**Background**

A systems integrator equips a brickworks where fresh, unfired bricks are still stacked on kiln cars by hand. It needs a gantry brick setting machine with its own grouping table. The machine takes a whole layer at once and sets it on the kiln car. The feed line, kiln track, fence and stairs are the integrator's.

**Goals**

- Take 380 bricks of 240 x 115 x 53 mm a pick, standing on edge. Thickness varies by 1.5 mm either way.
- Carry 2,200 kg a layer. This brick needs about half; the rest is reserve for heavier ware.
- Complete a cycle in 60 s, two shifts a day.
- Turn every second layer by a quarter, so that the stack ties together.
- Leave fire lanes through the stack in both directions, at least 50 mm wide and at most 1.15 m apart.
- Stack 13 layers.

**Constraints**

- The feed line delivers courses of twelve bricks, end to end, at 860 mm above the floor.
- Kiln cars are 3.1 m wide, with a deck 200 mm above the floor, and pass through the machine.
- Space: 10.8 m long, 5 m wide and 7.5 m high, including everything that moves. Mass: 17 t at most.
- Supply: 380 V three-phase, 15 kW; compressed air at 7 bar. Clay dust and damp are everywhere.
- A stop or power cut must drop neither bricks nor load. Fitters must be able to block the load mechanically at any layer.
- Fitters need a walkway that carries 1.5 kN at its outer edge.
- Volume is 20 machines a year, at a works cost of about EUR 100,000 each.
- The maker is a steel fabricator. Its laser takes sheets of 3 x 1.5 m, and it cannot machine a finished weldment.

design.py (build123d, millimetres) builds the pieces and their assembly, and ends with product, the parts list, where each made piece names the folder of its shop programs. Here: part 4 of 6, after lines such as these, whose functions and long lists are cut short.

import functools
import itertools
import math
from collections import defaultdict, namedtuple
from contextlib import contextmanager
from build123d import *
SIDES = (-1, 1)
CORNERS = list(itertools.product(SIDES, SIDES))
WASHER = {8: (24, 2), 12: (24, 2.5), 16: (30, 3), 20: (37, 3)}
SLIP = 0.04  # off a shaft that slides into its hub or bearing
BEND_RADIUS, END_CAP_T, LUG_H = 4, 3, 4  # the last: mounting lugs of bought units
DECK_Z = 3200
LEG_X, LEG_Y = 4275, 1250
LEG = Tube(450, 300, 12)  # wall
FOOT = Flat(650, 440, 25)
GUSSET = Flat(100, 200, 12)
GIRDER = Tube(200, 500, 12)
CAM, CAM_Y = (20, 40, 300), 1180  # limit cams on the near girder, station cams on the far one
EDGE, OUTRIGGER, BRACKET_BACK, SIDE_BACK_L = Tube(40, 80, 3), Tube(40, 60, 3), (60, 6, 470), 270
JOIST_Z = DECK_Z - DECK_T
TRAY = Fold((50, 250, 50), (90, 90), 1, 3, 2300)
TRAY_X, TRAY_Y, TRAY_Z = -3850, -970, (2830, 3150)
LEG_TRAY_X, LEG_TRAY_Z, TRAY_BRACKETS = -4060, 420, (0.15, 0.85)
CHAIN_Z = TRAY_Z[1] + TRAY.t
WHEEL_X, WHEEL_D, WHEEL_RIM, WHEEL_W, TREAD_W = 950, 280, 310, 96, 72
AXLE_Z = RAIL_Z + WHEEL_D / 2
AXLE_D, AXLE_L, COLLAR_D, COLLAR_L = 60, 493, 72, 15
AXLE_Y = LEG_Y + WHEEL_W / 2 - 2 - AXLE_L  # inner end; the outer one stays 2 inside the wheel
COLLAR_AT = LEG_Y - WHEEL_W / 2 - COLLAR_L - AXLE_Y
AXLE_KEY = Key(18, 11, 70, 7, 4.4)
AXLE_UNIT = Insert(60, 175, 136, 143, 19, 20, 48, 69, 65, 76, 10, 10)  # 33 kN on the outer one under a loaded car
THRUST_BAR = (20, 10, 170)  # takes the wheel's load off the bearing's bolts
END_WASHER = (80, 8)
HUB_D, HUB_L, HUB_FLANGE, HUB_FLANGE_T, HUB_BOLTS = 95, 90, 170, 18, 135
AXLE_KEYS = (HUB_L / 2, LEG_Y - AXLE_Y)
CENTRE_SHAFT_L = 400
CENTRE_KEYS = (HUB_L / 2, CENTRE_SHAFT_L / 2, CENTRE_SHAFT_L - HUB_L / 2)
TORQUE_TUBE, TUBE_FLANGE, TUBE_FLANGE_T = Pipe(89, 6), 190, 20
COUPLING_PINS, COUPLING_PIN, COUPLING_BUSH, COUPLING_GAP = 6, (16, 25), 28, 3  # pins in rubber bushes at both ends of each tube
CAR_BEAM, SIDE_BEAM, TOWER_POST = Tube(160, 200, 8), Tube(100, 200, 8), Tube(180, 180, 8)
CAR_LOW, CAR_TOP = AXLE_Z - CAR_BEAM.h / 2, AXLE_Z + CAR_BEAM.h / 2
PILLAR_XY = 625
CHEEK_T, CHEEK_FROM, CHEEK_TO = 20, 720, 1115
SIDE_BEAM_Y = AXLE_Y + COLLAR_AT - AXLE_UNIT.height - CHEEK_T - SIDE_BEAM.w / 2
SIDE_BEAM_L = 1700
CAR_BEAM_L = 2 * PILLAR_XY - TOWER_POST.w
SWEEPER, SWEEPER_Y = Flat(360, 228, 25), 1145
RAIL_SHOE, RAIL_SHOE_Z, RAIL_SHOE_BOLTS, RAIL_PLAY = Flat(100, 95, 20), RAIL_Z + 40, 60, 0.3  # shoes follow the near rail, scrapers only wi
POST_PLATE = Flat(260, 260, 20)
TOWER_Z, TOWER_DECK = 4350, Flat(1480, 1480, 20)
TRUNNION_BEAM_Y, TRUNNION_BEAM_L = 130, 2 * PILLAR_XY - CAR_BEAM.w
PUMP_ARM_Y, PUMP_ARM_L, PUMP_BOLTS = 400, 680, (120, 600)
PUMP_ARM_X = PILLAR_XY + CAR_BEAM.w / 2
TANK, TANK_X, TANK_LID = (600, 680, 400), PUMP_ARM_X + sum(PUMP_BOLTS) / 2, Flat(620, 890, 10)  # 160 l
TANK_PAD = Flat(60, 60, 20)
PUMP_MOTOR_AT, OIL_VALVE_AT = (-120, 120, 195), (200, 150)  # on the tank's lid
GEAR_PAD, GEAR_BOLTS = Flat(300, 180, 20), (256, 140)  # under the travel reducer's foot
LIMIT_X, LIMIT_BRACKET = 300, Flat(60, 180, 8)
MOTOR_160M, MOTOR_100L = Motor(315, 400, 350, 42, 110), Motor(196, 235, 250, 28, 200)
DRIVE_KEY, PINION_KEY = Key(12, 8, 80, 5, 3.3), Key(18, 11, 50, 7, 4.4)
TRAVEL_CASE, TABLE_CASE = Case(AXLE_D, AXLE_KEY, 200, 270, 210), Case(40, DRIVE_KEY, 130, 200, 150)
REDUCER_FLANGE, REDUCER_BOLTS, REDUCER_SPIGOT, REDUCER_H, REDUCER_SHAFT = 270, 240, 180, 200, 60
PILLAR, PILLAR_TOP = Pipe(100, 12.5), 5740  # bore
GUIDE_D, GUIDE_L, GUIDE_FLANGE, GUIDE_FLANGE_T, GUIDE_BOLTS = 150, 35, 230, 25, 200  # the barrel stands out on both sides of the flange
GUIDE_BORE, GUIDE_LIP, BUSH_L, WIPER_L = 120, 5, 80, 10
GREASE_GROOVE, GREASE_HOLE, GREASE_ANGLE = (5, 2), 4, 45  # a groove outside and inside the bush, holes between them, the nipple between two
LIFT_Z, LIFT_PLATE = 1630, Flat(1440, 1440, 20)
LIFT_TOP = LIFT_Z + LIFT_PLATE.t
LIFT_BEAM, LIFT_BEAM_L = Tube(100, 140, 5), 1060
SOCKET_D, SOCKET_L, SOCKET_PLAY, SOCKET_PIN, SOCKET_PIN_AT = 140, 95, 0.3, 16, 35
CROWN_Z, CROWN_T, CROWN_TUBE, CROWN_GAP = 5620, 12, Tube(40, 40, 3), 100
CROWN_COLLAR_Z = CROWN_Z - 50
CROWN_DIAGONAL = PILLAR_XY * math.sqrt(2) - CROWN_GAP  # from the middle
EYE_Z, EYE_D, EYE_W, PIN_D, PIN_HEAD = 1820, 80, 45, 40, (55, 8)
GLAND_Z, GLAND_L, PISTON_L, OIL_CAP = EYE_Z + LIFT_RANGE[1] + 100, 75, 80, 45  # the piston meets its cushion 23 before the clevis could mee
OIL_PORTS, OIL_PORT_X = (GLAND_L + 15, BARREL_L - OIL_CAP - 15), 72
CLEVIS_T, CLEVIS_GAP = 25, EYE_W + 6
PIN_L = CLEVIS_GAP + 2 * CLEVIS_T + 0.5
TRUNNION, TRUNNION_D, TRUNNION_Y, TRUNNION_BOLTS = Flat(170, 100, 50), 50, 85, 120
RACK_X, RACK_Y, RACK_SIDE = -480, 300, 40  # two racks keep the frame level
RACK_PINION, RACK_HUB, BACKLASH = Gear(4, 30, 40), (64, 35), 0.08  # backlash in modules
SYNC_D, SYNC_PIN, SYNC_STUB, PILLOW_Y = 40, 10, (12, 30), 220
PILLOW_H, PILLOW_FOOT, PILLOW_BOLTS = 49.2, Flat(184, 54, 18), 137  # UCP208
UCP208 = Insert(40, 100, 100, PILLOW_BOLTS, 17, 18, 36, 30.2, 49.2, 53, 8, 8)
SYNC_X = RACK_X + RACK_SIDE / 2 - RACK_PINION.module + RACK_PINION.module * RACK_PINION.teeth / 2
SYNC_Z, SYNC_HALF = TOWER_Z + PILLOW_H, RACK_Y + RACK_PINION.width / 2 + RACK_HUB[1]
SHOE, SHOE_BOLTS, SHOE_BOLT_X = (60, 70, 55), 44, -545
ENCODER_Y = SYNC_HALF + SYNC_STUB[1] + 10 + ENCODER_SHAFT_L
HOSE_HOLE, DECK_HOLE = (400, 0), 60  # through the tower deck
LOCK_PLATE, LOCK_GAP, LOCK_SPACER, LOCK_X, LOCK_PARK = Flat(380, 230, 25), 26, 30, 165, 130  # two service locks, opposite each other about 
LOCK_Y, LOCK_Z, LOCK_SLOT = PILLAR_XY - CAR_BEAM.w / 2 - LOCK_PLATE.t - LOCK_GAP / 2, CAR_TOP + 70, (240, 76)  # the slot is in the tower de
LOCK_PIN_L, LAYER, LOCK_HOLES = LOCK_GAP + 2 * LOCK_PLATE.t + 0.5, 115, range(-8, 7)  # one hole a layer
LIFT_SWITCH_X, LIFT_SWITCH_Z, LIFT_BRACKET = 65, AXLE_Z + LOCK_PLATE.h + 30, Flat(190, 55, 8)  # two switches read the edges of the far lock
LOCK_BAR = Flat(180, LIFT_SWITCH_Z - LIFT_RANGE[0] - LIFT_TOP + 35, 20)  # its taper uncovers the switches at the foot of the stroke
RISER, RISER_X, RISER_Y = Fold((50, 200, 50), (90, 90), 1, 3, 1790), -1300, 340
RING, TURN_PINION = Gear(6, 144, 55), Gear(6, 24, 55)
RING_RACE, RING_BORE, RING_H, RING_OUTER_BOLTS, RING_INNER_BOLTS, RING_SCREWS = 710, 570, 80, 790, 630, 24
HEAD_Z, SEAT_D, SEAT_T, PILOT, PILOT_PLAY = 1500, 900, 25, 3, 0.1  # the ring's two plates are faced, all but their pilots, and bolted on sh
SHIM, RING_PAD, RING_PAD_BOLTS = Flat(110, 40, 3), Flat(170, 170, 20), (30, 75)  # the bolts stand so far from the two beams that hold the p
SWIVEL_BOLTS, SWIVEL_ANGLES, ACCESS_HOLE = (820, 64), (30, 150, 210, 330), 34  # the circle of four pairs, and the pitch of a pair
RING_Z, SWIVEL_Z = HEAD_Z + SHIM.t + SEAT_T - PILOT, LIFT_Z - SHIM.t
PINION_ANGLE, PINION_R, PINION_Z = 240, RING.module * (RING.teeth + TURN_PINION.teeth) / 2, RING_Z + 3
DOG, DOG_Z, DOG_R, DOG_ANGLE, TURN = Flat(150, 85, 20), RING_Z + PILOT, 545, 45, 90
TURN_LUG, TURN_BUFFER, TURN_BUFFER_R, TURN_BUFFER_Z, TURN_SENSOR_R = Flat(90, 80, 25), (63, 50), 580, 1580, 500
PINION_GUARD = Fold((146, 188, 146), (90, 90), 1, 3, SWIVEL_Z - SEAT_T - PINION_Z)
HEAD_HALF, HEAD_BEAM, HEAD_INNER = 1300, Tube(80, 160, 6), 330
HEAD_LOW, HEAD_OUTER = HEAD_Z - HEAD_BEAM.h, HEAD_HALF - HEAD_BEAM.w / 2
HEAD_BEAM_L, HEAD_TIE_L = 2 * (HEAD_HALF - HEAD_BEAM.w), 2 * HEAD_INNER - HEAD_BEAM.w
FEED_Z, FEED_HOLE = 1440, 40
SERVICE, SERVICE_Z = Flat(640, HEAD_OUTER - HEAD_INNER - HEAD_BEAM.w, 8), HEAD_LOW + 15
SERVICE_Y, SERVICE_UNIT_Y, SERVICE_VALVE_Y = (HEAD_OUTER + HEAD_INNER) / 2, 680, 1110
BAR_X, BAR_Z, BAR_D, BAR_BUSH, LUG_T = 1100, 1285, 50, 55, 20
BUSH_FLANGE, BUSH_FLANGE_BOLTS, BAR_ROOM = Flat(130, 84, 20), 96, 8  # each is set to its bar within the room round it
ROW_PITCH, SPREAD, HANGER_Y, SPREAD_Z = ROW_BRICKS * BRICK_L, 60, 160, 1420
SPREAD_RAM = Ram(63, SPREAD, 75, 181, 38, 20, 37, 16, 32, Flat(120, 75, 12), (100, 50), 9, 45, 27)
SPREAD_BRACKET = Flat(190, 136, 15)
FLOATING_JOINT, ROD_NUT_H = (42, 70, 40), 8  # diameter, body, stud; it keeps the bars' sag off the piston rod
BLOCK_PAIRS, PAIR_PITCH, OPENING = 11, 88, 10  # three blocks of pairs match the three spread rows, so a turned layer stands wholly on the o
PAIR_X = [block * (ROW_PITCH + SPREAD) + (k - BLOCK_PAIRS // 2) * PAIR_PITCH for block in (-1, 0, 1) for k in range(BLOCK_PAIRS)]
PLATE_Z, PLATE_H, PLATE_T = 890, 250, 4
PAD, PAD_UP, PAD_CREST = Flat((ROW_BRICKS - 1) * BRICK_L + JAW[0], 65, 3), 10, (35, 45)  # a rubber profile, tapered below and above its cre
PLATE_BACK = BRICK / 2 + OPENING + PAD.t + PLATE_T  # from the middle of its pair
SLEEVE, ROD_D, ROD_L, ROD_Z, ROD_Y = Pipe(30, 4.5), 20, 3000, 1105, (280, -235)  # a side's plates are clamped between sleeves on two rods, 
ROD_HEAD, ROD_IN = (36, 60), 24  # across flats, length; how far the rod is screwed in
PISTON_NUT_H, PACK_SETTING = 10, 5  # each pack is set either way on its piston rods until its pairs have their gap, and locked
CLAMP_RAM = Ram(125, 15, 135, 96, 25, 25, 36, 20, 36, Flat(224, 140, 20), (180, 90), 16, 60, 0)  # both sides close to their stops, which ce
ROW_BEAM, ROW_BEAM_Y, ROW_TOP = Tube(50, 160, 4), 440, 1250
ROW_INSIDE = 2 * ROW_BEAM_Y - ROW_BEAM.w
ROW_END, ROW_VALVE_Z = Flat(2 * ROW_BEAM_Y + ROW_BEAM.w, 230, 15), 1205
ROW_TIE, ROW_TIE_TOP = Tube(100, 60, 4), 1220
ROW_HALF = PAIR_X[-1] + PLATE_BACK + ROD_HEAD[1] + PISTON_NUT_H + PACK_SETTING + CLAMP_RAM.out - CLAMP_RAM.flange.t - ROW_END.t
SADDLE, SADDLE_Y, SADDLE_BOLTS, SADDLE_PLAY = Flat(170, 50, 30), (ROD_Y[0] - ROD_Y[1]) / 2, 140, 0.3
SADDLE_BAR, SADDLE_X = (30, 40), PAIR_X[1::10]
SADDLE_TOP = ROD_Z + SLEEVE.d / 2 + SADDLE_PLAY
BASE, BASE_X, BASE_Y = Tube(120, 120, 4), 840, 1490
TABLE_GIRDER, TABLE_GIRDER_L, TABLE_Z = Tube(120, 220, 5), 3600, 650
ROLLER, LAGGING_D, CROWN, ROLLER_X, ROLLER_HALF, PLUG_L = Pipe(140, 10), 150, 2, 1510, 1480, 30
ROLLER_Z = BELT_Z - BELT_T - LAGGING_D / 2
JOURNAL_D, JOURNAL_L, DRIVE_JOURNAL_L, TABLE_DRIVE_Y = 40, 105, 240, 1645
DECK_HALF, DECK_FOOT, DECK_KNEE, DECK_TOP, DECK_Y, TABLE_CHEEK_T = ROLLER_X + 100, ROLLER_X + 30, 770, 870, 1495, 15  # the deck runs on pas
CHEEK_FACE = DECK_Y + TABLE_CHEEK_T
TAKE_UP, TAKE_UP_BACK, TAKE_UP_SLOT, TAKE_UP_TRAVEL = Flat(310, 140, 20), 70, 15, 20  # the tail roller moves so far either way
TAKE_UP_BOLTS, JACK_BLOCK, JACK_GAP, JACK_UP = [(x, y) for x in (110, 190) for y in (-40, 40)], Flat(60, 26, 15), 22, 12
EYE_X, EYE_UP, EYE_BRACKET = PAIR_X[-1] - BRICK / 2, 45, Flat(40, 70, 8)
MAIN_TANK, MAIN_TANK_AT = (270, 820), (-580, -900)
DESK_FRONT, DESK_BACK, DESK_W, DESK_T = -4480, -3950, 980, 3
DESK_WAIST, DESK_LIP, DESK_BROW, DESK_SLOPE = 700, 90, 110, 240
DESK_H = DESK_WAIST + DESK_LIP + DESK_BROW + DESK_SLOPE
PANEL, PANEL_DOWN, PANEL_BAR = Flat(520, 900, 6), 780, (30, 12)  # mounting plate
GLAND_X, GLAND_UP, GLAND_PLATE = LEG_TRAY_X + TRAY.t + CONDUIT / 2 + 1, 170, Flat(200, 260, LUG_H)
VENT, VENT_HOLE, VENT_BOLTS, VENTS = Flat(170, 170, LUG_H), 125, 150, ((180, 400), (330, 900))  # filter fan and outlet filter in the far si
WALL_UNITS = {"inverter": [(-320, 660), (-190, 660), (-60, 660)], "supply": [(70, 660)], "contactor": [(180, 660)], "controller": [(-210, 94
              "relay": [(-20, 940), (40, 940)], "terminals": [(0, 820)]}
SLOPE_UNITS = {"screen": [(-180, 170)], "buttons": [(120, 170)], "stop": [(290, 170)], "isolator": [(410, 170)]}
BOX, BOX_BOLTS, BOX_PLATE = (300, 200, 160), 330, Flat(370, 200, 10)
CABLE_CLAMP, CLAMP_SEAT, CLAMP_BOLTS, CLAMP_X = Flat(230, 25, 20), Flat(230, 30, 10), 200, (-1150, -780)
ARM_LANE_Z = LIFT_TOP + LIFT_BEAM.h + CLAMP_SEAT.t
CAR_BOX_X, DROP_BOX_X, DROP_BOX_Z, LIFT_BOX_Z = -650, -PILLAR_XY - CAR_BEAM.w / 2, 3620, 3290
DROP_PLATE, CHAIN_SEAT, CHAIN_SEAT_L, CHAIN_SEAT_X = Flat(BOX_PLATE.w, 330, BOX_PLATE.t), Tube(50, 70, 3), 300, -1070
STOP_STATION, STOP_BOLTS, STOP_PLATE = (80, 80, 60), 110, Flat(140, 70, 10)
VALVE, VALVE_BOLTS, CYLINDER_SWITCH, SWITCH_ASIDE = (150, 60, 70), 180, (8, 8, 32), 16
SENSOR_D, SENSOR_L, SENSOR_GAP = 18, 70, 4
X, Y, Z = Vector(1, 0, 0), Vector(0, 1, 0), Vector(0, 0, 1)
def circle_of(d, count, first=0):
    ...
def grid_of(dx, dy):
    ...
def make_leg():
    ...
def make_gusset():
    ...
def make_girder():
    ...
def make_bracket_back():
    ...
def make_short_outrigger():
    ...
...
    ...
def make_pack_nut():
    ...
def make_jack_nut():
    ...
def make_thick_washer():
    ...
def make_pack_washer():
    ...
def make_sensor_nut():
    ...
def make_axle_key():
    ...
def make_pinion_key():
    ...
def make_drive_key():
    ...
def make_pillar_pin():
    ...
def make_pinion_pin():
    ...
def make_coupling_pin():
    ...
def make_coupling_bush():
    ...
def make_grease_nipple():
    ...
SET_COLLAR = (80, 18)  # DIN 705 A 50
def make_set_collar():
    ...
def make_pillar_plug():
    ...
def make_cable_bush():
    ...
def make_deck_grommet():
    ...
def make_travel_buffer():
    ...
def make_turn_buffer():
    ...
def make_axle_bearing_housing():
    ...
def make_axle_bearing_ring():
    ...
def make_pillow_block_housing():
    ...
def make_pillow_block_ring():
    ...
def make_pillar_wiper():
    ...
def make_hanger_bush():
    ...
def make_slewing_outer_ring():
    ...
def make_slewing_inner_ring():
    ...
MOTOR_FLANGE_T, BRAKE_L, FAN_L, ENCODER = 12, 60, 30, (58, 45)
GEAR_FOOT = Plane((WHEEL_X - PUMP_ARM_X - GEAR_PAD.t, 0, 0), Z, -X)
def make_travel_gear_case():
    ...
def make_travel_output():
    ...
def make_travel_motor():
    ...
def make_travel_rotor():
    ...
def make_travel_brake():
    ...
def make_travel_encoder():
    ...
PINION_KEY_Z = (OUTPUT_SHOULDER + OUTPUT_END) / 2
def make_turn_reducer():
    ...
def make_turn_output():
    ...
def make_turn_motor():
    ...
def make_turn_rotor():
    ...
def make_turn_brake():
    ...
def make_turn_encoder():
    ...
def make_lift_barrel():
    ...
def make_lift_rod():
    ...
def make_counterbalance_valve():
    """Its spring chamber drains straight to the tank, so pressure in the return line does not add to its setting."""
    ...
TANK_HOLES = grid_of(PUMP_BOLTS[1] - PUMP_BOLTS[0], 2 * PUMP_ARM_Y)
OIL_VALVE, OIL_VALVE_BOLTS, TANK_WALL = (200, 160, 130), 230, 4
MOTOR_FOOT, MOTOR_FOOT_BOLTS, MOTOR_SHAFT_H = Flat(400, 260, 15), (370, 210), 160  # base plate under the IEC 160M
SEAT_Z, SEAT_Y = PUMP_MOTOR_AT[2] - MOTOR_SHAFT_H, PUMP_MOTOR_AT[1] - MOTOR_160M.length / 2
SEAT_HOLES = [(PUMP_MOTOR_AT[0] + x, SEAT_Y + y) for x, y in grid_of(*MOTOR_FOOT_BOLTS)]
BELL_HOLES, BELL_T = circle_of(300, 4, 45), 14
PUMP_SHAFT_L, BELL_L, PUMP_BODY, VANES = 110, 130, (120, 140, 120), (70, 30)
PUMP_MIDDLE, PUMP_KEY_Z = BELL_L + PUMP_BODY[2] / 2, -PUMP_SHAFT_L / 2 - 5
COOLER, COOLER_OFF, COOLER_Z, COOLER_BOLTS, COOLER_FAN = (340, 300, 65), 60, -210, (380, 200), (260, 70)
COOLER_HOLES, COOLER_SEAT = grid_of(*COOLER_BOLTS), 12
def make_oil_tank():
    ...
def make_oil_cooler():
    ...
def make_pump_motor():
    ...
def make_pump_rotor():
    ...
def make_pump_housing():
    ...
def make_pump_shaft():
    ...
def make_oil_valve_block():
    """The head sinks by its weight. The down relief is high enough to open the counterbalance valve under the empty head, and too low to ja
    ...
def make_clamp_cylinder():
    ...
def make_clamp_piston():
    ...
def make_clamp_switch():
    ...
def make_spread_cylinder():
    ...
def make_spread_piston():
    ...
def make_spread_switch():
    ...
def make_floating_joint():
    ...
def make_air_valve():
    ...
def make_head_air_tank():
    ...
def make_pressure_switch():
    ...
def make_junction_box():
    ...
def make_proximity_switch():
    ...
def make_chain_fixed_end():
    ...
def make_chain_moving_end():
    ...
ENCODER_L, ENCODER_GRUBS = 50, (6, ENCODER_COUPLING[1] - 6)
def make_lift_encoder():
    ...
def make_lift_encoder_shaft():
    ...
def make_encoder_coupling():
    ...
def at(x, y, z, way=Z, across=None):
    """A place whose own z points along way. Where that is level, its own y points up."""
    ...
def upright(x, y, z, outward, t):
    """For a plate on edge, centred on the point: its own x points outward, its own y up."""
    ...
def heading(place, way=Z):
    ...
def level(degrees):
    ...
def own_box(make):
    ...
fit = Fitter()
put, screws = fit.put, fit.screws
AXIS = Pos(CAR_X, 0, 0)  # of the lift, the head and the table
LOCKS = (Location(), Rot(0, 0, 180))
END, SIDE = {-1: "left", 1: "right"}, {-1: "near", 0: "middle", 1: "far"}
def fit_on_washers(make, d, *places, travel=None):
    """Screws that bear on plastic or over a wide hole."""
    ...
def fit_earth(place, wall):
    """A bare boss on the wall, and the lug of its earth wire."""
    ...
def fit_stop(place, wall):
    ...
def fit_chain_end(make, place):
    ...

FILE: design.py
def fit_trays():
    _, back_t, back_l = BRACKET_BACK
    girder, leg = GIRDER.w / 2 - LEG_Y, LEG.h / 2 - LEG_Y  # their inner faces
    along, up = ([start + k * length for k in TRAY_BRACKETS] for start, length in ((TRAY_X, TRAY.width), (LEG_TRAY_Z, RISER.width)))
    put(make_bracket_back, *[at(x, girder + back_t / 2, JOIST_Z, -Z) for x in along], way=Y, weld=[make_girder])
    for z in TRAY_Z:
        put(make_short_outrigger, *[at(x, girder + back_t, z - OUTRIGGER.h / 2, Y) for x in along], weld=[make_bracket_back])
        put(make_cable_tray, at(TRAY_X + TRAY.width / 2, TRAY_Y - TRAY.legs[1] / 2, z, Z, Y), weld=[make_short_outrigger])
    put(make_clamp_seat, CHAIN_FIXED * at(0, 0, -CLAMP_SEAT.t, Z, Y), weld=[make_cable_tray])
    put(make_bracket_back, *[at(LEG_TRAY_X - OUTRIGGER.w / 2, leg + back_t / 2, z - back_l / 2) for z in up], way=Y, weld=[make_leg])
    put(make_short_outrigger, *[at(LEG_TRAY_X - OUTRIGGER.w / 2, leg + back_t, z, Y) for z in up], weld=[make_bracket_back])
    put(make_leg_tray, at(LEG_TRAY_X, TRAY_Y - RISER.legs[1] / 2, LEG_TRAY_Z + RISER.width / 2, X), weld=[make_short_outrigger])
    fit_chain_end(make_chain_fixed_end, CHAIN_FIXED)


# Places that cables lead to, measured from the lift axis, or from mid-span on the gantry and the desk
CAR_BOX = at(CAR_BOX_X, TRAY_Y, CAR_TOP + BOX_PLATE.t, Z, -Y)
DROP_BOX = at(DROP_BOX_X - BOX_PLATE.t, RISER_Y, DROP_BOX_Z, -X)
LIFT_BOX = at(RISER_X + RISER.legs[0] + BOX_PLATE.t, RISER_Y, LIFT_BOX_Z, X)
TRAVEL_GEAR = at(-WHEEL_X, 0, AXLE_Z, -Y)
TRAVEL_MOTOR = at(-WHEEL_X - TRAVEL_CASE.nose, 0, AXLE_Z, -X)
OIL_TANK = at(TANK_X, 0, CAR_TOP + TANK_PAD.t)
PUMP_MOTOR = OIL_TANK * at(*PUMP_MOTOR_AT, -Y, -Z)
PUMP_PLACE = OIL_TANK * at(*PUMP_MOTOR_AT, Y)
OIL_COOLER = OIL_TANK * at(TANK[0] / 2 + COOLER_SEAT, 0, COOLER_Z, X)
OIL_BLOCK = OIL_TANK * at(*OIL_VALVE_AT, TANK_LID.t, Z, Y)
HOLDING = at(OIL_PORT_X, 0, GLAND_Z + OIL_PORTS[0], X)
LIMITS = [at(sx * LIMIT_X, -CAM_Y, DECK_Z + CAM[1] + SENSOR_GAP) for sx in SIDES]
STATION_SWITCH = at(0, CAM_Y, DECK_Z + CAM[1] + SENSOR_GAP)
LIFT_SWITCHES = [at(side * LIFT_SWITCH_X - LOCK_X, LOCK_Y - LOCK_BAR.t / 2 - SENSOR_GAP, LIFT_SWITCH_Z, -Y) for side in SIDES]
CHAIN_MOVING, CAR_STOP = at(CHAIN_SEAT_X, TRAY_Y, CAR_TOP + CHAIN_SEAT.h + CLAMP_SEAT.t), at(480, -SIDE_BEAM_Y, CAR_TOP + STOP_PLATE.t, Z, -Y)
SYNC_ENCODER = at(SYNC_X, ENCODER_Y, SYNC_Z, Y)
TURN_GEAR = at(*PINION_AT, SWIVEL_Z)
TURN_MOTOR = TURN_GEAR * at(0, 0, REDUCER_H, Z, Y)
DOG_SENSORS = [at(x, y, DOG_Z + DOG.h + SENSOR_GAP) for x, y in TURN_SENSORS]
HEAD_TANK_PLACE = at(0, SERVICE_UNIT_Y, SERVICE_Z + SERVICE.t)
HEAD_BOX = at(0, -SERVICE_UNIT_Y, SERVICE_Z + SERVICE.t, Z, -X)
SPREAD_VALVES = {sy: at(0, sy * SERVICE_VALVE_Y, SERVICE_Z + SERVICE.t, Z, X * -sy) for sy in SIDES}
SPREAD_FACE = ROW_PITCH - HANGER_Y - LUG_T / 2 - WASHER[16][1] - FLOATING_JOINT[1] - ROD_NUT_H - SPREAD_RAM.out + SPREAD_RAM.flange.t
SPREAD_RAMS = {(sx, sy): at(sx * BAR_X, sy * SPREAD_FACE, SPREAD_Z, Y * sy, Z * -sx * sy) for sx, sy in CORNERS}
ROW_FACE = ROW_HALF + ROW_END.t
ROW_VALVES = {(row, sx): at(sx * ROW_FACE, row * ROW_PITCH, ROW_VALVE_Z, X * sx) for row in (-1, 0, 1) for sx in SIDES}
CLAMP_RAMS = {(row, sx): [at(sx * ROW_FACE, row * ROW_PITCH - sx * y, ROD_Z, X * -sx) for y in ROD_Y] for row, sx in ROW_VALVES}
TABLE_GEAR = at(ROLLER_X, TABLE_DRIVE_Y, ROLLER_Z, -Y)
TABLE_MOTOR = at(ROLLER_X - TABLE_CASE.nose, TABLE_DRIVE_Y, ROLLER_Z, -X)
TABLE_BOX, TABLE_STOP = at(300, CHEEK_FACE + BOX_PLATE.t, (TABLE_Z + DECK_TOP) / 2, Y), at(-400, CHEEK_FACE + STOP_PLATE.t, ROLLER_Z, Y, X)
TABLE_EYES = [at(sx * EYE_X, DECK_Y - 5, DECK_TOP + EYE_UP, Y) for sx in SIDES]
MAIN_TANK_PLACE = at(*MAIN_TANK_AT, BASE.h + BOX_PLATE.t)
DESK_WALL = at(DESK_BACK, DESK_W / 2, DESK_H - DESK_T, -X, -Z)
DESK_HOOD = at(DESK_FRONT - DESK_LIP, DESK_W / 2, DESK_H - DESK_SLOPE, (X - Z).normalized(), (X + Z).normalized())
DESK_GLANDS = at(GLAND_MIDDLE, 0, GLAND_UP, -Y)
WALL_PLACES = {kind: [DESK_WALL * at(along, across, DESK_T + PANEL_BAR[1] + PANEL.t, Z, Y) for across, along in places] for kind, places in WALL_UNITS.items()}
SLOPE_PLACES = {kind: [DESK_HOOD * at(along, across, 0, -Z, Y) for across, along in places] for kind, places in SLOPE_UNITS.items()}
CAR_EARTH, LIFT_EARTH = at(-380, -SIDE_BEAM_Y + 18, CAR_TOP, Z, -X), at(RISER_X, RISER_Y + 70, LIFT_BOX_Z, -X, Z)
HEAD_EARTH, TABLE_EARTH = at(-125, -890, SERVICE_Z + SERVICE.t, Z, Y), at(ROLLER_X - 325, CHEEK_FACE, 850, Y, X)
GANTRY_EARTH, DESK_EARTH, DOOR_EARTH = at(-4150, -1060, FOOT.t, Z, Y), at(-4150, 845, DESK_T), at(DESK_FRONT, 820, DESK_WAIST / 2, X, -Z)
CHAIN_FIXED, LEG_STOP = at(TRAY_X + TRAY.width + CLAMP_SEAT.h / 2, TRAY_Y, CHAIN_Z), at(LEG_X, LEG.h / 2 - LEG_Y + STOP_PLATE.t, 1200, Y)
DESK_VENTS = [at(DESK_FRONT + x, DESK_W, z, Y) for x, z in VENTS]


def row_body(row):
    return f"{SIDE[row]} row" if row else "head"


def clamp_body(row, sx):
    return f"{SIDE[row]} {END[sx]} plates"


def axle_body(sx, sy):
    return "drive axle" if sx < 0 else f"{SIDE[sy]} idler"


def fit_lugged(make, place, pitch=BOX_BOLTS, **way):
    put(make, place, **way)
    screws(make_box_screw, place * Pos(0, 0, LUG_H), [(side * pitch / 2, 0) for side in SIDES])


def fit_sensor(place, front, t, make=make_proximity_switch):
    """Between two nuts, in a plate t thick that begins front behind the sensor's face."""
    put(make_sensor_nut, place * at(0, 0, front, -Z), way=heading(place, X), travel=40)
    put(make, place)
    put(make_sensor_nut, place * Pos(0, 0, front + t), travel=SENSOR_L)


def fit_key(make, key, shaft, place, z, body=None):
    put(make, place * at(shaft / 2 - key.shaft_depth, 0, z, X, Z), body=body)


def fit_grub(make, place, z, shaft, body=None):
    """A set screw whose tip bears on the shaft, from the place's own +y."""
    put(make, place * at(0, shaft / 2 + own_box(make).size.Z, z, Y), body=body)


def fit_end_washer(face, body=None):
    put(make_end_washer, face, body=body)
    put(make_bearing_bolt, face * Pos(0, 0, END_WASHER[1]), body=body)


def fit_pin(make, head, length, body=None):
    put(make, head, body=body)
    fit_end_washer(head * at(0, 0, -length, -Z), body)


def fit_bush_flange(place):
    put(make_bush_flange, place)
    put(make_hanger_bush, place, press=[make_bush_flange])
    fit_on_washers(make_guide_bolt, 12, *[place * Pos(x, y, BUSH_FLANGE.t) for x, y in BUSH_FLANGE_HOLES])


def fit_coupling_pins(hub):
    fit.screws_in_turn(make_coupling_pin, hub * Rot(180, 0, 0), circle_of(HUB_BOLTS, COUPLING_PINS))


def fit_hub(place):
    put(make_coupling_hub, place, way=-1, body="drive axle")
    fit_grub(make_hub_set_screw, place, HUB_L / 2, AXLE_D - SLIP, "drive axle")


def fit_car_frame():
    sides = [(level(a), level(a + 90)) for a in range(0, 360, 90)]
    put(make_post_plate, *[at(x, y, CAR_LOW - POST_PLATE.t) for x, y in PILLARS])
    put(make_tower_post, *[at(x, y, CAR_LOW) for x, y in PILLARS], weld=[make_post_plate])
    upper = TOWER_Z - TOWER_DECK.t - CAR_BEAM.h / 2
    for z in (AXLE_Z, upper):
        put(make_car_beam, *[at(*(out * PILLAR_XY - along * CAR_BEAM_L / 2 + Z * z), along) for out, along in sides], way=Z, weld=[make_tower_post])
    put(make_trunnion_beam, *[at(-TRUNNION_BEAM_L / 2, sy * TRUNNION_BEAM_Y, upper, X) for sy in SIDES], way=Z, weld=[make_car_beam])
    put(make_tower_deck, at(0, 0, TOWER_Z - TOWER_DECK.t), weld=[make_tower_post, make_car_beam, make_trunnion_beam])
    put(make_car_stub, *[at(sx * PILLAR_XY, sy * (PILLAR_XY + TOWER_POST.w / 2), AXLE_Z, Y * sy) for sx, sy in CORNERS], weld=[make_tower_post])
    put(make_side_beam, *[at(-SIDE_BEAM_L / 2, sy * SIDE_BEAM_Y, AXLE_Z, X) for sy in SIDES], way=Z, weld=[make_car_stub])
    put(make_wheel_cheek, *[upright(sx * WHEEL_X, sy * SIDE_BEAM_Y + side * (SIDE_BEAM.w + CHEEK_T) / 2, AXLE_Z, X * sx, CHEEK_T) for sx, sy in CORNERS for side in SIDES], way=Z, weld=[make_side_beam])
    put(make_thrust_bar, *[at(sx * WHEEL_X - THRUST_BAR[2] / 2, sy * (SIDE_BEAM_Y + SIDE_BEAM.w / 2 + CHEEK_T + THRUST_BAR[0] / 2), AXLE_Z + (AXLE_UNIT.side + THRUST_BAR[1]) / 2, X) for sx, sy in CORNERS],
        way=Z, weld=[make_wheel_cheek])
    put(make_sweeper, *[upright(sx * (CHEEK_TO + SWEEPER.t / 2), sy * SWEEPER_Y, CAR_TOP, Y * sy, SWEEPER.t) for sx, sy in CORNERS], way=Z, weld=[make_wheel_cheek])
    put(make_pump_arm, *[at(PUMP_ARM_X, sy * PUMP_ARM_Y, AXLE_Z, X) for sy in SIDES], weld=[make_car_beam])
    put(make_pump_arm_cap, *[at(PUMP_ARM_X + PUMP_ARM_L, sy * PUMP_ARM_Y, AXLE_Z, X) for sy in SIDES], weld=[make_pump_arm])
    put(make_tank_pad, *[at(TANK_X + x, y, CAR_TOP) for x, y in TANK_HOLES], weld=[make_pump_arm])
    put(make_gear_pad, at(-PUMP_ARM_X, 0, AXLE_Z, -X), weld=[make_car_beam])
    put(make_limit_bracket, *[at(x, sy * SIDE_BEAM_Y, CAR_LOW - LIMIT_BRACKET.t, Z, X * -sy) for x, sy in ((-LIMIT_X, -1), (LIMIT_X, -1), (0, 1))], way=-Z, weld=[make_side_beam])
    for turn in LOCKS:
        outer, inner = (turn * at(LOCK_X, y - LOCK_Y, AXLE_Z, -Y) for y in (-LOCK_GAP / 2, LOCK_GAP / 2 + LOCK_PLATE.t))
        put(make_lock_plate, outer, way=Z, weld=[make_car_beam])
        put(make_lock_spacer, *[turn * at(LOCK_X + sx * (LOCK_PLATE.w - LOCK_SPACER) / 2, -LOCK_Y, AXLE_Z) for sx in SIDES], weld=[make_lock_plate])
        put(make_lock_plate, inner, way=Z, weld=[make_lock_spacer])
    put(make_lift_switch_bracket, inner * Pos(0, LOCK_PLATE.h, 0), way=Z, weld=[make_lock_plate])
    put(make_box_plate, CAR_BOX * Pos(0, 0, -BOX_PLATE.t), weld=[make_side_beam, make_car_stub])
    put(make_drop_plate, DROP_BOX * Pos(0, BOX_PLATE.h / 2, -DROP_PLATE.t), weld=[make_car_beam])
    put(make_chain_seat, at(CHAIN_SEAT_X, TRAY_Y - CHAIN_SEAT_L / 2, CAR_TOP + CHAIN_SEAT.h / 2, Y), way=Z, weld=[make_wheel_cheek])
    put(make_clamp_seat, CHAIN_MOVING * at(0, 0, -CLAMP_SEAT.t, Z, Y), weld=[make_chain_seat])
    fit_stop(CAR_STOP, make_side_beam)
    fit_earth(CAR_EARTH, make_side_beam)
    put(make_deck_grommet, at(*HOSE_HOLE, TOWER_Z), snap=[make_tower_deck])


def fit_wheels():
    for sx, sy in CORNERS:
        body, axle = axle_body(sx, sy), at(sx * WHEEL_X, sy * AXLE_Y, AXLE_Z, Y * sy, X)
        bearings = [at(sx * WHEEL_X, sy * SIDE_BEAM_Y + side * (SIDE_BEAM.w / 2 + CHEEK_T), AXLE_Z, Y * side) for side in SIDES]
        for place in bearings:
            fit.unit([(make_axle_bearing_housing, place, None), (make_axle_bearing_ring, place, body)], heading(place), 80)
            screws(make_bearing_bolt, place * Pos(0, 0, AXLE_UNIT.flange), grid_of(AXLE_UNIT.bolts, AXLE_UNIT.bolts))
        put(make_axle, axle, travel=AXLE_L, body=body)
        for place in bearings:
            fit_grub(make_collar_set_screw, place, AXLE_UNIT.height - AXLE_UNIT.grub_end, AXLE_D - SLIP, body)
        for z in AXLE_KEYS[sx > 0:]:
            fit_key(make_axle_key, AXLE_KEY, AXLE_D, axle, z, body)
        put(make_wheel, axle * Pos(0, 0, COLLAR_AT + COLLAR_L), body=body)
        fit_end_washer(axle * Pos(0, 0, COLLAR_AT + COLLAR_L + WHEEL_W), body)
        if sx < 0:
            fit_hub(axle)
        put(make_travel_buffer, at(sx * (CHEEK_TO + SWEEPER.t), sy * LEG_Y, AXLE_Z, X * sx))
        put(make_rail_shoe if sy < 0 else make_rail_scraper, shoe := at(sx * (CHEEK_TO + SWEEPER.t), sy * LEG_Y, RAIL_SHOE_Z, X * sx))
        fit_on_washers(make_shoe_screw, 8, *[shoe * Pos(side * RAIL_SHOE_BOLTS / 2, 0, RAIL_SHOE.t) for side in SIDES])


def fit_travel_drive():
    """The reducer carries the centre shaft, and a tube floats between it and each axle. They have no guard: they turn at 30 rpm, 3.4 m above the floor."""
    shaft = at(-WHEEL_X, CENTRE_SHAFT_L / 2, AXLE_Z, -Y)
    hubs = {sy: (at(-WHEEL_X, sy * CENTRE_SHAFT_L / 2, AXLE_Z, Y * -sy, X), at(-WHEEL_X, sy * AXLE_Y, AXLE_Z, Y * sy, X)) for sy in SIDES}
    with fit.group("cross shaft", [Z * 400]), fit.on("drive axle"):
        put(make_centre_shaft, shaft)
        fit_key(make_axle_key, AXLE_KEY, AXLE_D, shaft, CENTRE_KEYS[1])
        fit.unit([(make_travel_gear_case, TRAVEL_GEAR, "car"), (make_travel_output, TRAVEL_GEAR, None), (make_travel_rotor, TRAVEL_MOTOR, "travel rotor"),
                  *[(make, TRAVEL_MOTOR, "car") for make in (make_travel_motor, make_travel_brake, make_travel_encoder)]], Y, CENTRE_SHAFT_L)
        for sy, z in zip((1, -1), CENTRE_KEYS[::2]):
            fit_key(make_axle_key, AXLE_KEY, AXLE_D, shaft, z)
            fit_hub(hubs[sy][0])
            faces = [hub * Rot(180, 0, 0) for hub in hubs[sy]]
            with fit.group(f"{SIDE[sy]} torque tube"):
                put(make_torque_tube, faces[0] * Pos(0, 0, COUPLING_GAP + TUBE_FLANGE_T))
                put(make_tube_flange, *[face * Pos(0, 0, COUPLING_GAP) for face in faces], way=-1, weld=[make_torque_tube])
                put(make_coupling_bush, *[face * Pos(x, y) for face in faces for x, y in circle_of(HUB_BOLTS, COUPLING_PINS)], way=-1, press=[make_tube_flange])
            fit_coupling_pins(hubs[sy][0])
    for x, y in grid_of(*GEAR_BOLTS):
        fit_on_washers(make_bearing_bolt, 16, TRAVEL_GEAR * GEAR_FOOT.location * Pos(x, y, GEAR_PAD.t))
    with fit.on("drive axle"):
        for sy in SIDES:
            fit_coupling_pins(hubs[sy][1])


def fit_guides():
    for k, (x, y) in enumerate(PILLARS):
        for name, z, way in (("lower", CAR_LOW - POST_PLATE.t, -Z), ("upper", TOWER_Z, Z)):
            place = at(x, y, z, way, Vector(x, y).normalized()) * Rot(0, 0, -GREASE_ANGLE)  # the nipple points outward
            with fit.group(f"{name} guide {k + 1}", way, 100):
                put(make_guide_housing, place)
                put(make_guide_bush, place * Pos(0, 0, GUIDE_LIP - GUIDE_L), press=[make_guide_housing])
                put(make_pillar_wiper, place * Pos(0, 0, GUIDE_TOP - WIPER_L), press=[make_guide_housing])
                put(make_grease_nipple, place * NIPPLE_SEAT.location)
            fit_on_washers(make_guide_bolt, 12, *[place * Pos(u, v, GUIDE_FLANGE_T) for u, v in circle_of(GUIDE_BOLTS, 4)])

def fit_car_units():
    with fit.group("power unit", travel=TANK[2] + 20):
        put(make_oil_tank, OIL_TANK)
        fit.unit([(make_pump_motor, PUMP_MOTOR, None), (make_pump_rotor, PUMP_MOTOR, "pump")], Z, 200)
        screws(make_flange_bolt, OIL_TANK * Pos(0, 0, SEAT_Z + MOTOR_FOOT.t), SEAT_HOLES)
        fit_key(make_drive_key, DRIVE_KEY, MOTOR_160M.shaft, PUMP_MOTOR, PUMP_KEY_Z, "pump")
        fit.unit([(make_pump_housing, PUMP_PLACE, None), (make_pump_shaft, OIL_TANK * at(*PUMP_MOTOR_AT, Y, -Z), "pump")], Y, PUMP_SHAFT_L + 20)
        for x, y in BELL_HOLES:
            outward = Vector(x, y).normalized()
            put(make_bell_nut, PUMP_PLACE * at(x, y, -MOTOR_FLANGE_T, -Z, Z.cross(outward)), way=heading(PUMP_PLACE, outward), travel=40)
            put(make_bell_bolt, PUMP_PLACE * Pos(x, y, BELL_T))
        put(make_oil_cooler, OIL_COOLER)
        screws(make_box_screw, OIL_COOLER * Pos(0, 0, LUG_H), COOLER_HOLES)
        fit_lugged(make_oil_valve_block, OIL_BLOCK, OIL_VALVE_BOLTS)
    screws(make_short_bolt, OIL_TANK * Pos(0, 0, TANK_LID.t), TANK_HOLES)
    for place in (CAR_BOX, DROP_BOX):
        fit_lugged(make_junction_box, place, way=Z, travel=300)
    for place in (*LIMITS, STATION_SWITCH):
        fit_sensor(place, CAR_LOW - LIMIT_BRACKET.t - place.position.Z, LIMIT_BRACKET.t)
    for place in LIFT_SWITCHES:
        fit_sensor(place, (LOCK_GAP - LOCK_BAR.t) / 2 + LOCK_PLATE.t - LIFT_BRACKET.t - SENSOR_GAP, LIFT_BRACKET.t)
    for turn in LOCKS:
        fit_pin(make_lock_pin, turn * at(LOCK_X + LOCK_PARK, -LOCK_Y - LOCK_GAP / 2 - LOCK_PLATE.t, LOCK_Z, -Y), LOCK_PIN_L)  # the service pins, parked


def fit_lifting_frame():
    """Its sockets and the top frame's collars are welded on one jig, so that the pillars stand parallel."""
    with fit.group("lifting frame", -Z, 1300):
        put(make_lift_plate, at(0, 0, LIFT_Z))
        put(make_pillar_socket, *[at(x, y, LIFT_TOP, Z, Vector(x, y).normalized()) for x, y in PILLARS], weld=[make_lift_plate])
        put(make_lift_beam, *[at(*(level(a) * PILLAR_XY - level(a + 90) * LIFT_BEAM_L / 2 + Z * (LIFT_TOP + LIFT_BEAM.h / 2)), level(a + 90)) for a in range(0, 360, 90)], way=Z, weld=[make_lift_plate])
        for sy in SIDES:
            put(make_clevis_plate, at(0, sy * CLEVIS_GAP / 2, LIFT_TOP, Y * sy), way=Z, weld=[make_lift_plate, make_lift_beam])
        put(make_lift_arm, at(-PILLAR_XY - LIFT_BEAM.w / 2, RISER_Y, LIFT_TOP + LIFT_BEAM.h / 2, -X), weld=[make_lift_beam, make_lift_plate])
        put(make_riser, at(RISER_X, RISER_Y - RISER.legs[1] / 2, LIFT_TOP - 20 + RISER.width / 2, X), way=-1, weld=[make_lift_arm])
        put(make_box_plate, LIFT_BOX * Pos(0, 0, -BOX_PLATE.t), weld=[make_riser])
        put(make_lock_bar, *[turn * upright(LOCK_X, -LOCK_Y, LIFT_TOP, X, LOCK_BAR.t) for turn in LOCKS], way=Z, weld=[make_lift_plate])
        put(make_gusset, *[turn * upright(LOCK_X, LOCK_BAR.t / 2 - LOCK_Y, LIFT_TOP, Y, GUSSET.t) for turn in LOCKS], way=Z, weld=[make_lift_plate, make_lock_bar])
        stops = [Rot(0, 0, DOG_ANGLE + TURN * (side > 0)) * at(TURN_BUFFER_R, side * (DOG.t / 2 + TURN_BUFFER[1] + TURN_LUG.t), LIFT_Z, Y * -side) for side in SIDES]
        put(make_turn_lug, *stops, way=-Z, weld=[make_lift_plate])
        put(make_turn_buffer, *[place * Pos(0, TURN_BUFFER_Z - LIFT_Z, TURN_LUG.t) for place in stops])
        put(make_ring_shim, *[Rot(0, 0, angle) * at(SWIVEL_BOLTS[0] / 2, 0, SWIVEL_Z, Z, Y) for angle in SWIVEL_ANGLES], way=-1)
        with fit.group("swivel plate", -Z, 150):
            put(make_swivel_plate, at(0, 0, SWIVEL_Z - SEAT_T))
            put(make_pinion_guard, Rot(0, 0, PINION_ANGLE) * at(PINION_R + PINION_GUARD.legs[1] / 2, PINION_GUARD.legs[1] / 2, PINION_Z + PINION_GUARD.width / 2, -X), way=-Z,
                weld=[make_swivel_plate])  # tacked to its lobe, clear of the seat
        fit.screws_in_turn(make_seat_bolt, at(0, 0, LIFT_TOP), SWIVEL_HOLES)
        put(make_clamp_seat, *[at(x, RISER_Y, ARM_LANE_Z - CLAMP_SEAT.t, Z, Y) for x in CLAMP_X], weld=[make_lift_arm])
        put(make_cable_clamp, *[upright(x, RISER_Y, ARM_LANE_Z, Y, CABLE_CLAMP.t) for x in CLAMP_X], way=Z)
        fit_on_washers(make_shoe_screw, 8, *[at(x, RISER_Y + y, ARM_LANE_Z + CABLE_CLAMP.h) for x in CLAMP_X for y, _ in CLAMP_HOLES])
        fit_earth(LIFT_EARTH, make_riser)
        fit_lugged(make_junction_box, LIFT_BOX)
        for place in DOG_SENSORS:
            fit_sensor(place, LIFT_Z - place.position.Z, LIFT_PLATE.t)
        pinion = TURN_GEAR * Rot(0, 0, 180 / TURN_PINION.teeth)
        with fit.group("turn drive", travel=150), fit.on("turn pinion"):
            fit.unit([(make_turn_reducer, TURN_GEAR, "lift"), (make_turn_output, pinion, None), (make_turn_rotor, TURN_MOTOR, "turn rotor"),
                      *[(make, TURN_MOTOR, "lift") for make in (make_turn_motor, make_turn_brake, make_turn_encoder)]], Z, 100)
            for angle in (0, 180):
                fit_key(make_pinion_key, PINION_KEY, REDUCER_SHAFT, pinion * Rot(0, 0, angle), PINION_KEY_Z)
            put(make_turn_pinion, pinion * Pos(0, 0, PINION_Z - SWIVEL_Z), way=-1)
            fit_end_washer(pinion * at(0, 0, PINION_Z - SWIVEL_Z, -Z))
        fit.screws_in_turn(make_flange_bolt, at(0, 0, SWIVEL_Z + 15), REDUCER_HOLES)
    put(make_pillar, *[at(x, y, LIFT_TOP, Z, Vector(x, y).normalized()) for x, y in PILLARS], travel=TOWER_Z + 100 - LIFT_TOP)
    fit_pillar_pins(LIFT_TOP)


def fit_pillar_pins(socket):
    put(make_pillar_pin, *[at(x, y, socket + SOCKET_PIN_AT, Vector(x, y).normalized()) for x, y in PILLARS], press=[make_pillar, make_pillar_socket, make_crown_collar])


def fit_lift_cylinder():
    with fit.group("lift cylinder", travel=TOWER_Z - EYE_Z + 100):
        fit.unit([(make_lift_barrel, at(0, 0, GLAND_Z), None), (make_lift_rod, at(0, 0, EYE_Z), "lift")], Z, 100)
        put(make_trunnion_block, *[at(0, sy * TRUNNION_Y, TOWER_Z, Y * sy) for sy in SIDES])
    fit_on_washers(make_trunnion_bolt, 16, *[at(x, y, TOWER_Z + TRUNNION.h) for x, y in TRUNNION_HOLES])
    put(make_counterbalance_valve, HOLDING)
    fit_pin(make_lift_pin, at(0, -CLEVIS_GAP / 2 - CLEVIS_T, EYE_Z, -Y), PIN_L, "lift")


def fit_racks():
    racks = [(RACK_X, sy * RACK_Y) for sy in SIDES]
    with fit.on("lift"):
        put(make_rack, *[at(x, y, LIFT_TOP) for x, y in racks], travel=TOWER_Z + 100 - LIFT_TOP)
        fit_on_washers(make_bearing_bolt, 16, *[at(x, y, LIFT_Z, -Z) for x, y in racks])
    blocks = [at(SYNC_X, sy * PILLOW_Y, SYNC_Z, Y * -sy) for sy in SIDES]
    with fit.group("synchronising shaft", [X * 15, Z * 150]), fit.on("sync shaft"):
        put(make_sync_shaft, at(SYNC_X, -SYNC_HALF, SYNC_Z, Y))
        for sy, place in zip(SIDES, blocks):
            fit.unit([(make_pillow_block_housing, place, "car"), (make_pillow_block_ring, place, None)], Y * sy, 220)
            fit_grub(make_small_set_screw, place, UCP208.height - UCP208.grub_end, SYNC_D - SLIP)
            put(make_rack_pinion, at(SYNC_X, sy * (RACK_Y - RACK_PINION.width / 2), SYNC_Z, Y * sy), travel=120)
            put(make_pinion_pin, at(SYNC_X, sy * (SYNC_HALF - SYNC_PINS[0]), SYNC_Z), press=[make_sync_shaft, make_rack_pinion])
    screws(make_mounting_bolt, at(0, 0, TOWER_Z + PILLOW_FOOT.t), PILLOW_HOLES)
    put(make_encoder_coupling, coupling := at(SYNC_X, SYNC_HALF + SYNC_STUB[1] / 2, SYNC_Z, Y), body="sync shaft")
    fit.unit([(make_lift_encoder, SYNC_ENCODER, None), (make_lift_encoder_shaft, SYNC_ENCODER, "sync shaft")], Y, 40)
    for z in ENCODER_GRUBS:
        fit_grub(make_encoder_set_screw, coupling, z, SYNC_STUB[0], "sync shaft")
    screws(make_box_screw, at(0, 0, TOWER_Z + LUG_H), ENCODER_HOLES)
    put(make_rack_shoe, *[at(x - RACK_SIDE / 2 - SADDLE_PLAY, y, TOWER_Z) for x, y in racks])
    fit_on_washers(make_saddle_screw, 8, *[at(x, y, TOWER_Z + SHOE[2]) for x, y in SHOE_HOLES])
    tube_z = CROWN_Z + CROWN_T + CROWN_TUBE.h / 2
    with fit.on("lift"):
        with fit.group("top frame", travel=200):
            put(make_crown_collar, *[at(x, y, CROWN_COLLAR_Z, Z, Vector(x, y).normalized()) for x, y in PILLARS])
            put(make_crown_corner, *[Rot(0, 0, a) * at(-PILLAR_XY, -PILLAR_XY, CROWN_Z) for a in range(0, 360, 90)], travel=80, weld=[make_crown_collar])
            put(make_crown_side, *[Rot(0, 0, a) * at(PILLAR_XY, CROWN_GAP - PILLAR_XY, tube_z, Y) for a in range(0, 360, 90)], way=Z, weld=[make_crown_corner])
            put(make_crown_diagonal, Rot(0, 0, 45) * at(-CROWN_DIAGONAL, 0, tube_z, X), way=Z)
            fit.joins += [["Crown diagonal-1", f"Crown corner-{k}", "weld"] for k in (1, 3)]
            put(make_crown_spoke, *[Rot(0, 0, a) * at(CROWN_TUBE.w / 2, 0, tube_z, X) for a in (135, 315)], way=Z, weld=[make_crown_corner, make_crown_diagonal])
            put(make_rack_lug, *[at(x, y, CROWN_Z) for x, y in racks], way=-1, weld=[make_crown_side])
        fit_pillar_pins(CROWN_COLLAR_Z)
        screws(make_bearing_bolt, at(0, 0, CROWN_Z + CROWN_T), racks)
        put(make_pillar_plug, *[at(x, y, PILLAR_TOP) for x, y in PILLARS], press=[make_pillar])


def fit_car():
    with fit.group("car", travel=4100 - LIFT_Z), fit.on("car", AXIS):
        fit_car_frame()
        fit_wheels()
        fit_travel_drive()
        fit_guides()
        fit_car_units()
        with fit.on("lift"):
            fit_lifting_frame()
        fit_lift_cylinder()
        fit_racks()
    with fit.on("car", AXIS):
        fit_chain_end(make_chain_moving_end, CHAIN_MOVING)


def fit_plates(row):
    """Both sides' plates and sleeves are threaded on their rods from the right, and each rod's nut draws its pack tight."""
    y, first = row * ROW_PITCH, PAIR_X[-1] + PLATE_BACK

    def on_rods(make, sx, x, **way):
        put(make, *[at(x, y - sx * rod, ROD_Z, X * -sx) for rod in ROD_Y], body=clamp_body(row, sx), **way)

    def head(sx):
        on_rods(make_rod_head, sx, sx * (first + ROD_HEAD[1]), way=-1)

    def nut(sx):
        last = sx * (PLATE_BACK - PLATE_T - PAIR_X[-1])
        on_rods(make_pack_washer, sx, last, travel=70)
        on_rods(make_pack_nut, sx, last - sx * WASHER[20][1], travel=70)

    for sx in SIDES:
        on_rods(make_pull_rod, sx, sx * (first + ROD_IN - ROD_L))
    head(-1)
    nut(1)
    for k, x in enumerate(PAIR_X):
        travel = round(first - x) + 100
        for sx in SIDES:
            with fit.group(f"{clamp_body(row, sx)} {k + 1}", X, travel), fit.on(clamp_body(row, sx)):
                put(make_clamp_plate, back := at(x + sx * PLATE_BACK, y, PLATE_Z, X * -sx))
                put(make_clamp_pad, back * Pos(0, PAD_UP, PLATE_T), glue=[make_clamp_plate])
            if x < PAIR_X[-1]:
                make = make_plate_sleeve if (k + 1) % BLOCK_PAIRS else make_block_sleeve
                on_rods(make, sx, PAIR_X[k + (sx > 0)] + sx * (PLATE_BACK - PLATE_T), way=X, travel=travel)
            else:
                (nut if sx < 0 else head)(sx)


def fit_row(row):
    y = row * ROW_PITCH
    with fit.group(f"{SIDE[row]} row", -Z, 200), fit.on(row_body(row)):
        fit_plates(row)
        with fit.group(f"{SIDE[row]} row frame"):
            put(make_row_beam, *[at(-ROW_HALF, y + sy * ROW_BEAM_Y, ROW_TOP - ROW_BEAM.h / 2, X) for sy in SIDES])
            put(make_saddle_bar, *[at(x, y - ROW_INSIDE / 2, SADDLE_TOP + SADDLE_BAR[1] / 2, Y) for x in SADDLE_X], way=-Z, weld=[make_row_beam])
            put(make_row_tie, *[at(sx * x, y - ROW_INSIDE / 2, ROW_TIE_TOP - ROW_TIE.h / 2, Y) for x in (BAR_X, ROW_HALF - ROW_TIE.w / 2) for sx in SIDES], way=Z, weld=[make_row_beam])
            put(make_row_end, *[at(sx * ROW_HALF, y, ROW_TOP, X * sx) for sx in SIDES], weld=[make_row_beam, make_row_tie])  # the tie behind it takes the cylinders' pull
            for sy in SIDES:
                put(make_push_hanger if sy == -row else make_hanger, *[upright(sx * BAR_X, y + sy * HANGER_Y, ROW_TIE_TOP, X, LUG_T) for sx in SIDES], way=Z, weld=[make_row_tie])
            for sx, sy in CORNERS:
                fit_bush_flange(at(sx * BAR_X, y + sy * (HANGER_Y - LUG_T / 2), BAR_Z, Y * -sy))
            for sx in SIDES if row else ():
                face = at(sx * BAR_X, y - row * (HANGER_Y + LUG_T / 2), SPREAD_Z, Y * row)
                put(make_thick_washer, face * Pos(0, 0, -WASHER[16][1]), way=-1)
                put(make_floating_joint, face * Pos(0, 0, -WASHER[16][1] - FLOATING_JOINT[1]), way=-1)
                fit_on_washers(make_rod_nut, 16, face * Pos(0, 0, LUG_T), travel=40)
        saddles = [upright(x, y + sy * SADDLE_Y, SADDLE_TOP, Y, SADDLE.t) for x in SADDLE_X for sy in SIDES]
        put(make_saddle, *saddles, way=-Z, travel=260)
        fit_on_washers(make_saddle_screw, 8, *[place * at(side * SADDLE_BOLTS / 2, -SADDLE.h, SADDLE.t / 2, -Y) for place in saddles for side in SIDES], travel=200)
        for sx in SIDES:
            for k, place in enumerate(CLAMP_RAMS[row, sx]):
                with fit.group(f"{clamp_body(row, sx)} cylinder {k + 1}", X * sx, 90):
                    fit.unit([(make_clamp_cylinder, place, None), (make_clamp_switch, place, None), (make_clamp_piston, place, clamp_body(row, sx))], X * sx, 90)
                    put(make_piston_nut, place * Pos(0, 0, CLAMP_RAM.out - CLAMP_RAM.flange.t + PACK_SETTING), travel=50, body=clamp_body(row, sx))
                screws(make_mounting_bolt, place * at(0, 0, -CLAMP_RAM.flange.t, -Z), grid_of(*CLAMP_RAM.holes))
            fit_lugged(make_air_valve, ROW_VALVES[row, sx], VALVE_BOLTS)


def fit_head():
    z, quarters = HEAD_Z - HEAD_BEAM.h / 2, [Rot(0, 0, angle) for angle in range(0, 360, 90)]
    with fit.group("head", [Z * -120, Y * -3600]), fit.on("head", AXIS):
        put(make_head_main_beam, *[at(-HEAD_BEAM_L / 2, sy * HEAD_INNER, z, X) for sy in SIDES])
        put(make_head_tie, *[at(sx * HEAD_INNER, -HEAD_TIE_L / 2, z, Y) for sx in SIDES], way=Z, weld=[make_head_main_beam])
        put(make_head_side_beam, *[at(sx * HEAD_OUTER, -HEAD_BEAM_L / 2, z, Y) for sx in SIDES], way=Z, weld=[make_head_main_beam])
        put(make_head_face_beam, *[at(-HEAD_HALF, sy * HEAD_OUTER, z, X) for sy in SIDES], way=Z, weld=[make_head_side_beam])
        put(make_head_beam_cap, *[at(sx * HEAD_HALF, sy * HEAD_OUTER, z, X * sx) for sx, sy in CORNERS], weld=[make_head_face_beam])
        put(make_ring_pad, *[turn * at(PAD_CORNER, PAD_CORNER, HEAD_Z - RING_PAD.t, Z, -X) for turn in quarters], weld=[make_head_main_beam, make_head_tie])
        put(make_service_plate, *[at(0, sy * SERVICE_Y, SERVICE_Z, Z, X * sy) for sy in SIDES], way=-1, weld=[make_head_main_beam, make_head_face_beam])
        put(make_bar_lug, *[at(sx * BAR_X, sy * y, HEAD_LOW, Y, X) * Pos(0, 0, -LUG_T / 2) for sx, sy in CORNERS for y in (HEAD_INNER, HEAD_OUTER)], way=-Z, weld=[make_head_main_beam, make_head_face_beam])
        put(make_spread_bracket, *[upright(sx * (HEAD_HALF - HEAD_BEAM.w), sy * (SPREAD_FACE + SPREAD_BRACKET.t / 2), SPREAD_Z, X * -sx, SPREAD_BRACKET.t) for sx, sy in CORNERS], way=Z, weld=[make_head_side_beam])
        gusset_z = SPREAD_Z + (SPREAD_BRACKET.h - GUSSET.t) / 2
        put(make_spread_gusset, *[at(sx * (HEAD_HALF - HEAD_BEAM.w), sy * (SPREAD_FACE + SPREAD_BRACKET.t), gusset_z, Z * -sx * sy, X * -sx) * Pos(0, 0, -GUSSET.t / 2) for sx, sy in CORNERS],
            way=Z, weld=[make_head_side_beam, make_spread_bracket])
        fit_earth(HEAD_EARTH, make_service_plate)
        put(make_cable_bush, *[at(0, sy * (HEAD_INNER - HEAD_BEAM.w / 2), FEED_Z, Y * -sy) for sy in SIDES], snap=[make_head_main_beam])
        put(make_head_air_tank, HEAD_TANK_PLACE)
        put(make_pressure_switch, HEAD_TANK_PLACE)
        screws(make_box_screw, HEAD_TANK_PLACE * Pos(0, 0, LUG_H), [(side * BOX_BOLTS / 2, 0) for side in SIDES])
        shim = PAD_CORNER - sum(RING_PAD_BOLTS) / 2
        put(make_ring_shim, *[turn * at(shim, shim, HEAD_Z, Z, (Y - X).normalized()) for turn in quarters])
        with fit.group("ring plate", travel=100), fit.on("head", Rot(0, 0, DOG_ANGLE)):
            put(make_ring_plate, at(0, 0, HEAD_Z + SHIM.t))
            put(make_turn_dog, upright(DOG_R, 0, DOG_Z, X, DOG.t), way=Z, weld=[make_ring_plate])
        for x, y in RING_PLATE_HOLES:
            put(make_seat_bolt, Rot(0, 0, DOG_ANGLE) * at(x, y, HEAD_Z - RING_PAD.t, -Z))
        for sx, sy in CORNERS:
            for y in (HEAD_INNER, HEAD_OUTER):
                fit_bush_flange(at(sx * BAR_X, sy * (y - LUG_T / 2), BAR_Z, Y * -sy))
        for row in (0, -1, 1):
            fit_row(row)
        collars = {(sx, sy): [at(sx * BAR_X, sy * (y + LUG_T / 2), BAR_Z, Y * sy, Z * sx * sy) for y in (HANGER_Y, HEAD_OUTER)] for sx, sy in CORNERS}  # they set the middle row and keep the bars in
        put(make_set_collar, *[inner for inner, _ in collars.values()])
        put(make_spread_bar, *[at(sx * BAR_X, -HEAD_HALF, BAR_Z, Y) for sx in SIDES], travel=2 * HEAD_HALF + 300)
        for (sx, sy), ram in SPREAD_RAMS.items():
            put(make_set_collar, collars[sx, sy][1])
            for collar in collars[sx, sy]:
                fit_grub(make_collar_set_screw, collar, SET_COLLAR[1] / 2, BAR_D)
            with fit.group(f"{SIDE[sy]} {END[sx]} spread cylinder", Y * -sy, 70):
                fit.unit([(make_spread_cylinder, ram, None), (make_spread_switch, ram, None), (make_spread_piston, ram, row_body(sy))], Z, 70)
                put(make_rod_nut, ram * Pos(0, 0, SPREAD_RAM.out - SPREAD_RAM.flange.t), travel=50, body=row_body(sy))
            for x, y in grid_of(*SPREAD_RAM.holes):  # down behind the cylinder, then along it
                fit.step([fit.copy(make_spread_cylinder_screw, ram * at(x, y, -SPREAD_RAM.flange.t, -Z), fit.body)], [Y * -sy * (SPREAD_RAM.body + 50), Z * 200], None)
        fit_lugged(make_junction_box, HEAD_BOX)
        for place in SPREAD_VALVES.values():
            fit_lugged(make_air_valve, place, VALVE_BOLTS)
        fit.unit([(make_slewing_outer_ring, at(0, 0, RING_Z), None), (make_slewing_inner_ring, at(0, 0, RING_Z), "lift")], Z, 100)
        screws(make_outer_ring_screw, at(0, 0, RING_Z + RING.width), circle_of(RING_OUTER_BOLTS, RING_SCREWS))
    with fit.on("lift", AXIS):
        for x, y in circle_of(RING_INNER_BOLTS, RING_SCREWS):
            fit_on_washers(make_inner_ring_screw, 16, at(x, y, SWIVEL_Z), travel=400)

def fit_take_up(sy):
    """The tail roller's bearing stands on a slotted plate, which a screw pushes out until the belt is taut."""
    block = at(TAKE_UP.w - TAKE_UP_BACK - ROLLER_X + JACK_GAP, sy * CHEEK_FACE, ROLLER_Z, X, Z * -sy)
    put(make_jack_block, block, way=Y * sy, weld=[make_tail_cheek])
    put(make_take_up_plate, upright(-ROLLER_X, sy * (CHEEK_FACE + TAKE_UP.t / 2), ROLLER_Z, X, TAKE_UP.t), way=Y * sy, travel=JOURNAL_L)
    fit_on_washers(make_take_up_bolt, 12, *[at(x - ROLLER_X, sy * (CHEEK_FACE + TAKE_UP.t), ROLLER_Z + z, Y * sy) for x, z in TAKE_UP_BOLTS])
    put(make_jack_nut, block * Pos(0, JACK_UP, JACK_BLOCK.t))
    put(make_jack_screw, block * Pos(0, JACK_UP, -JACK_GAP - own_box(make_jack_screw).min.Z))
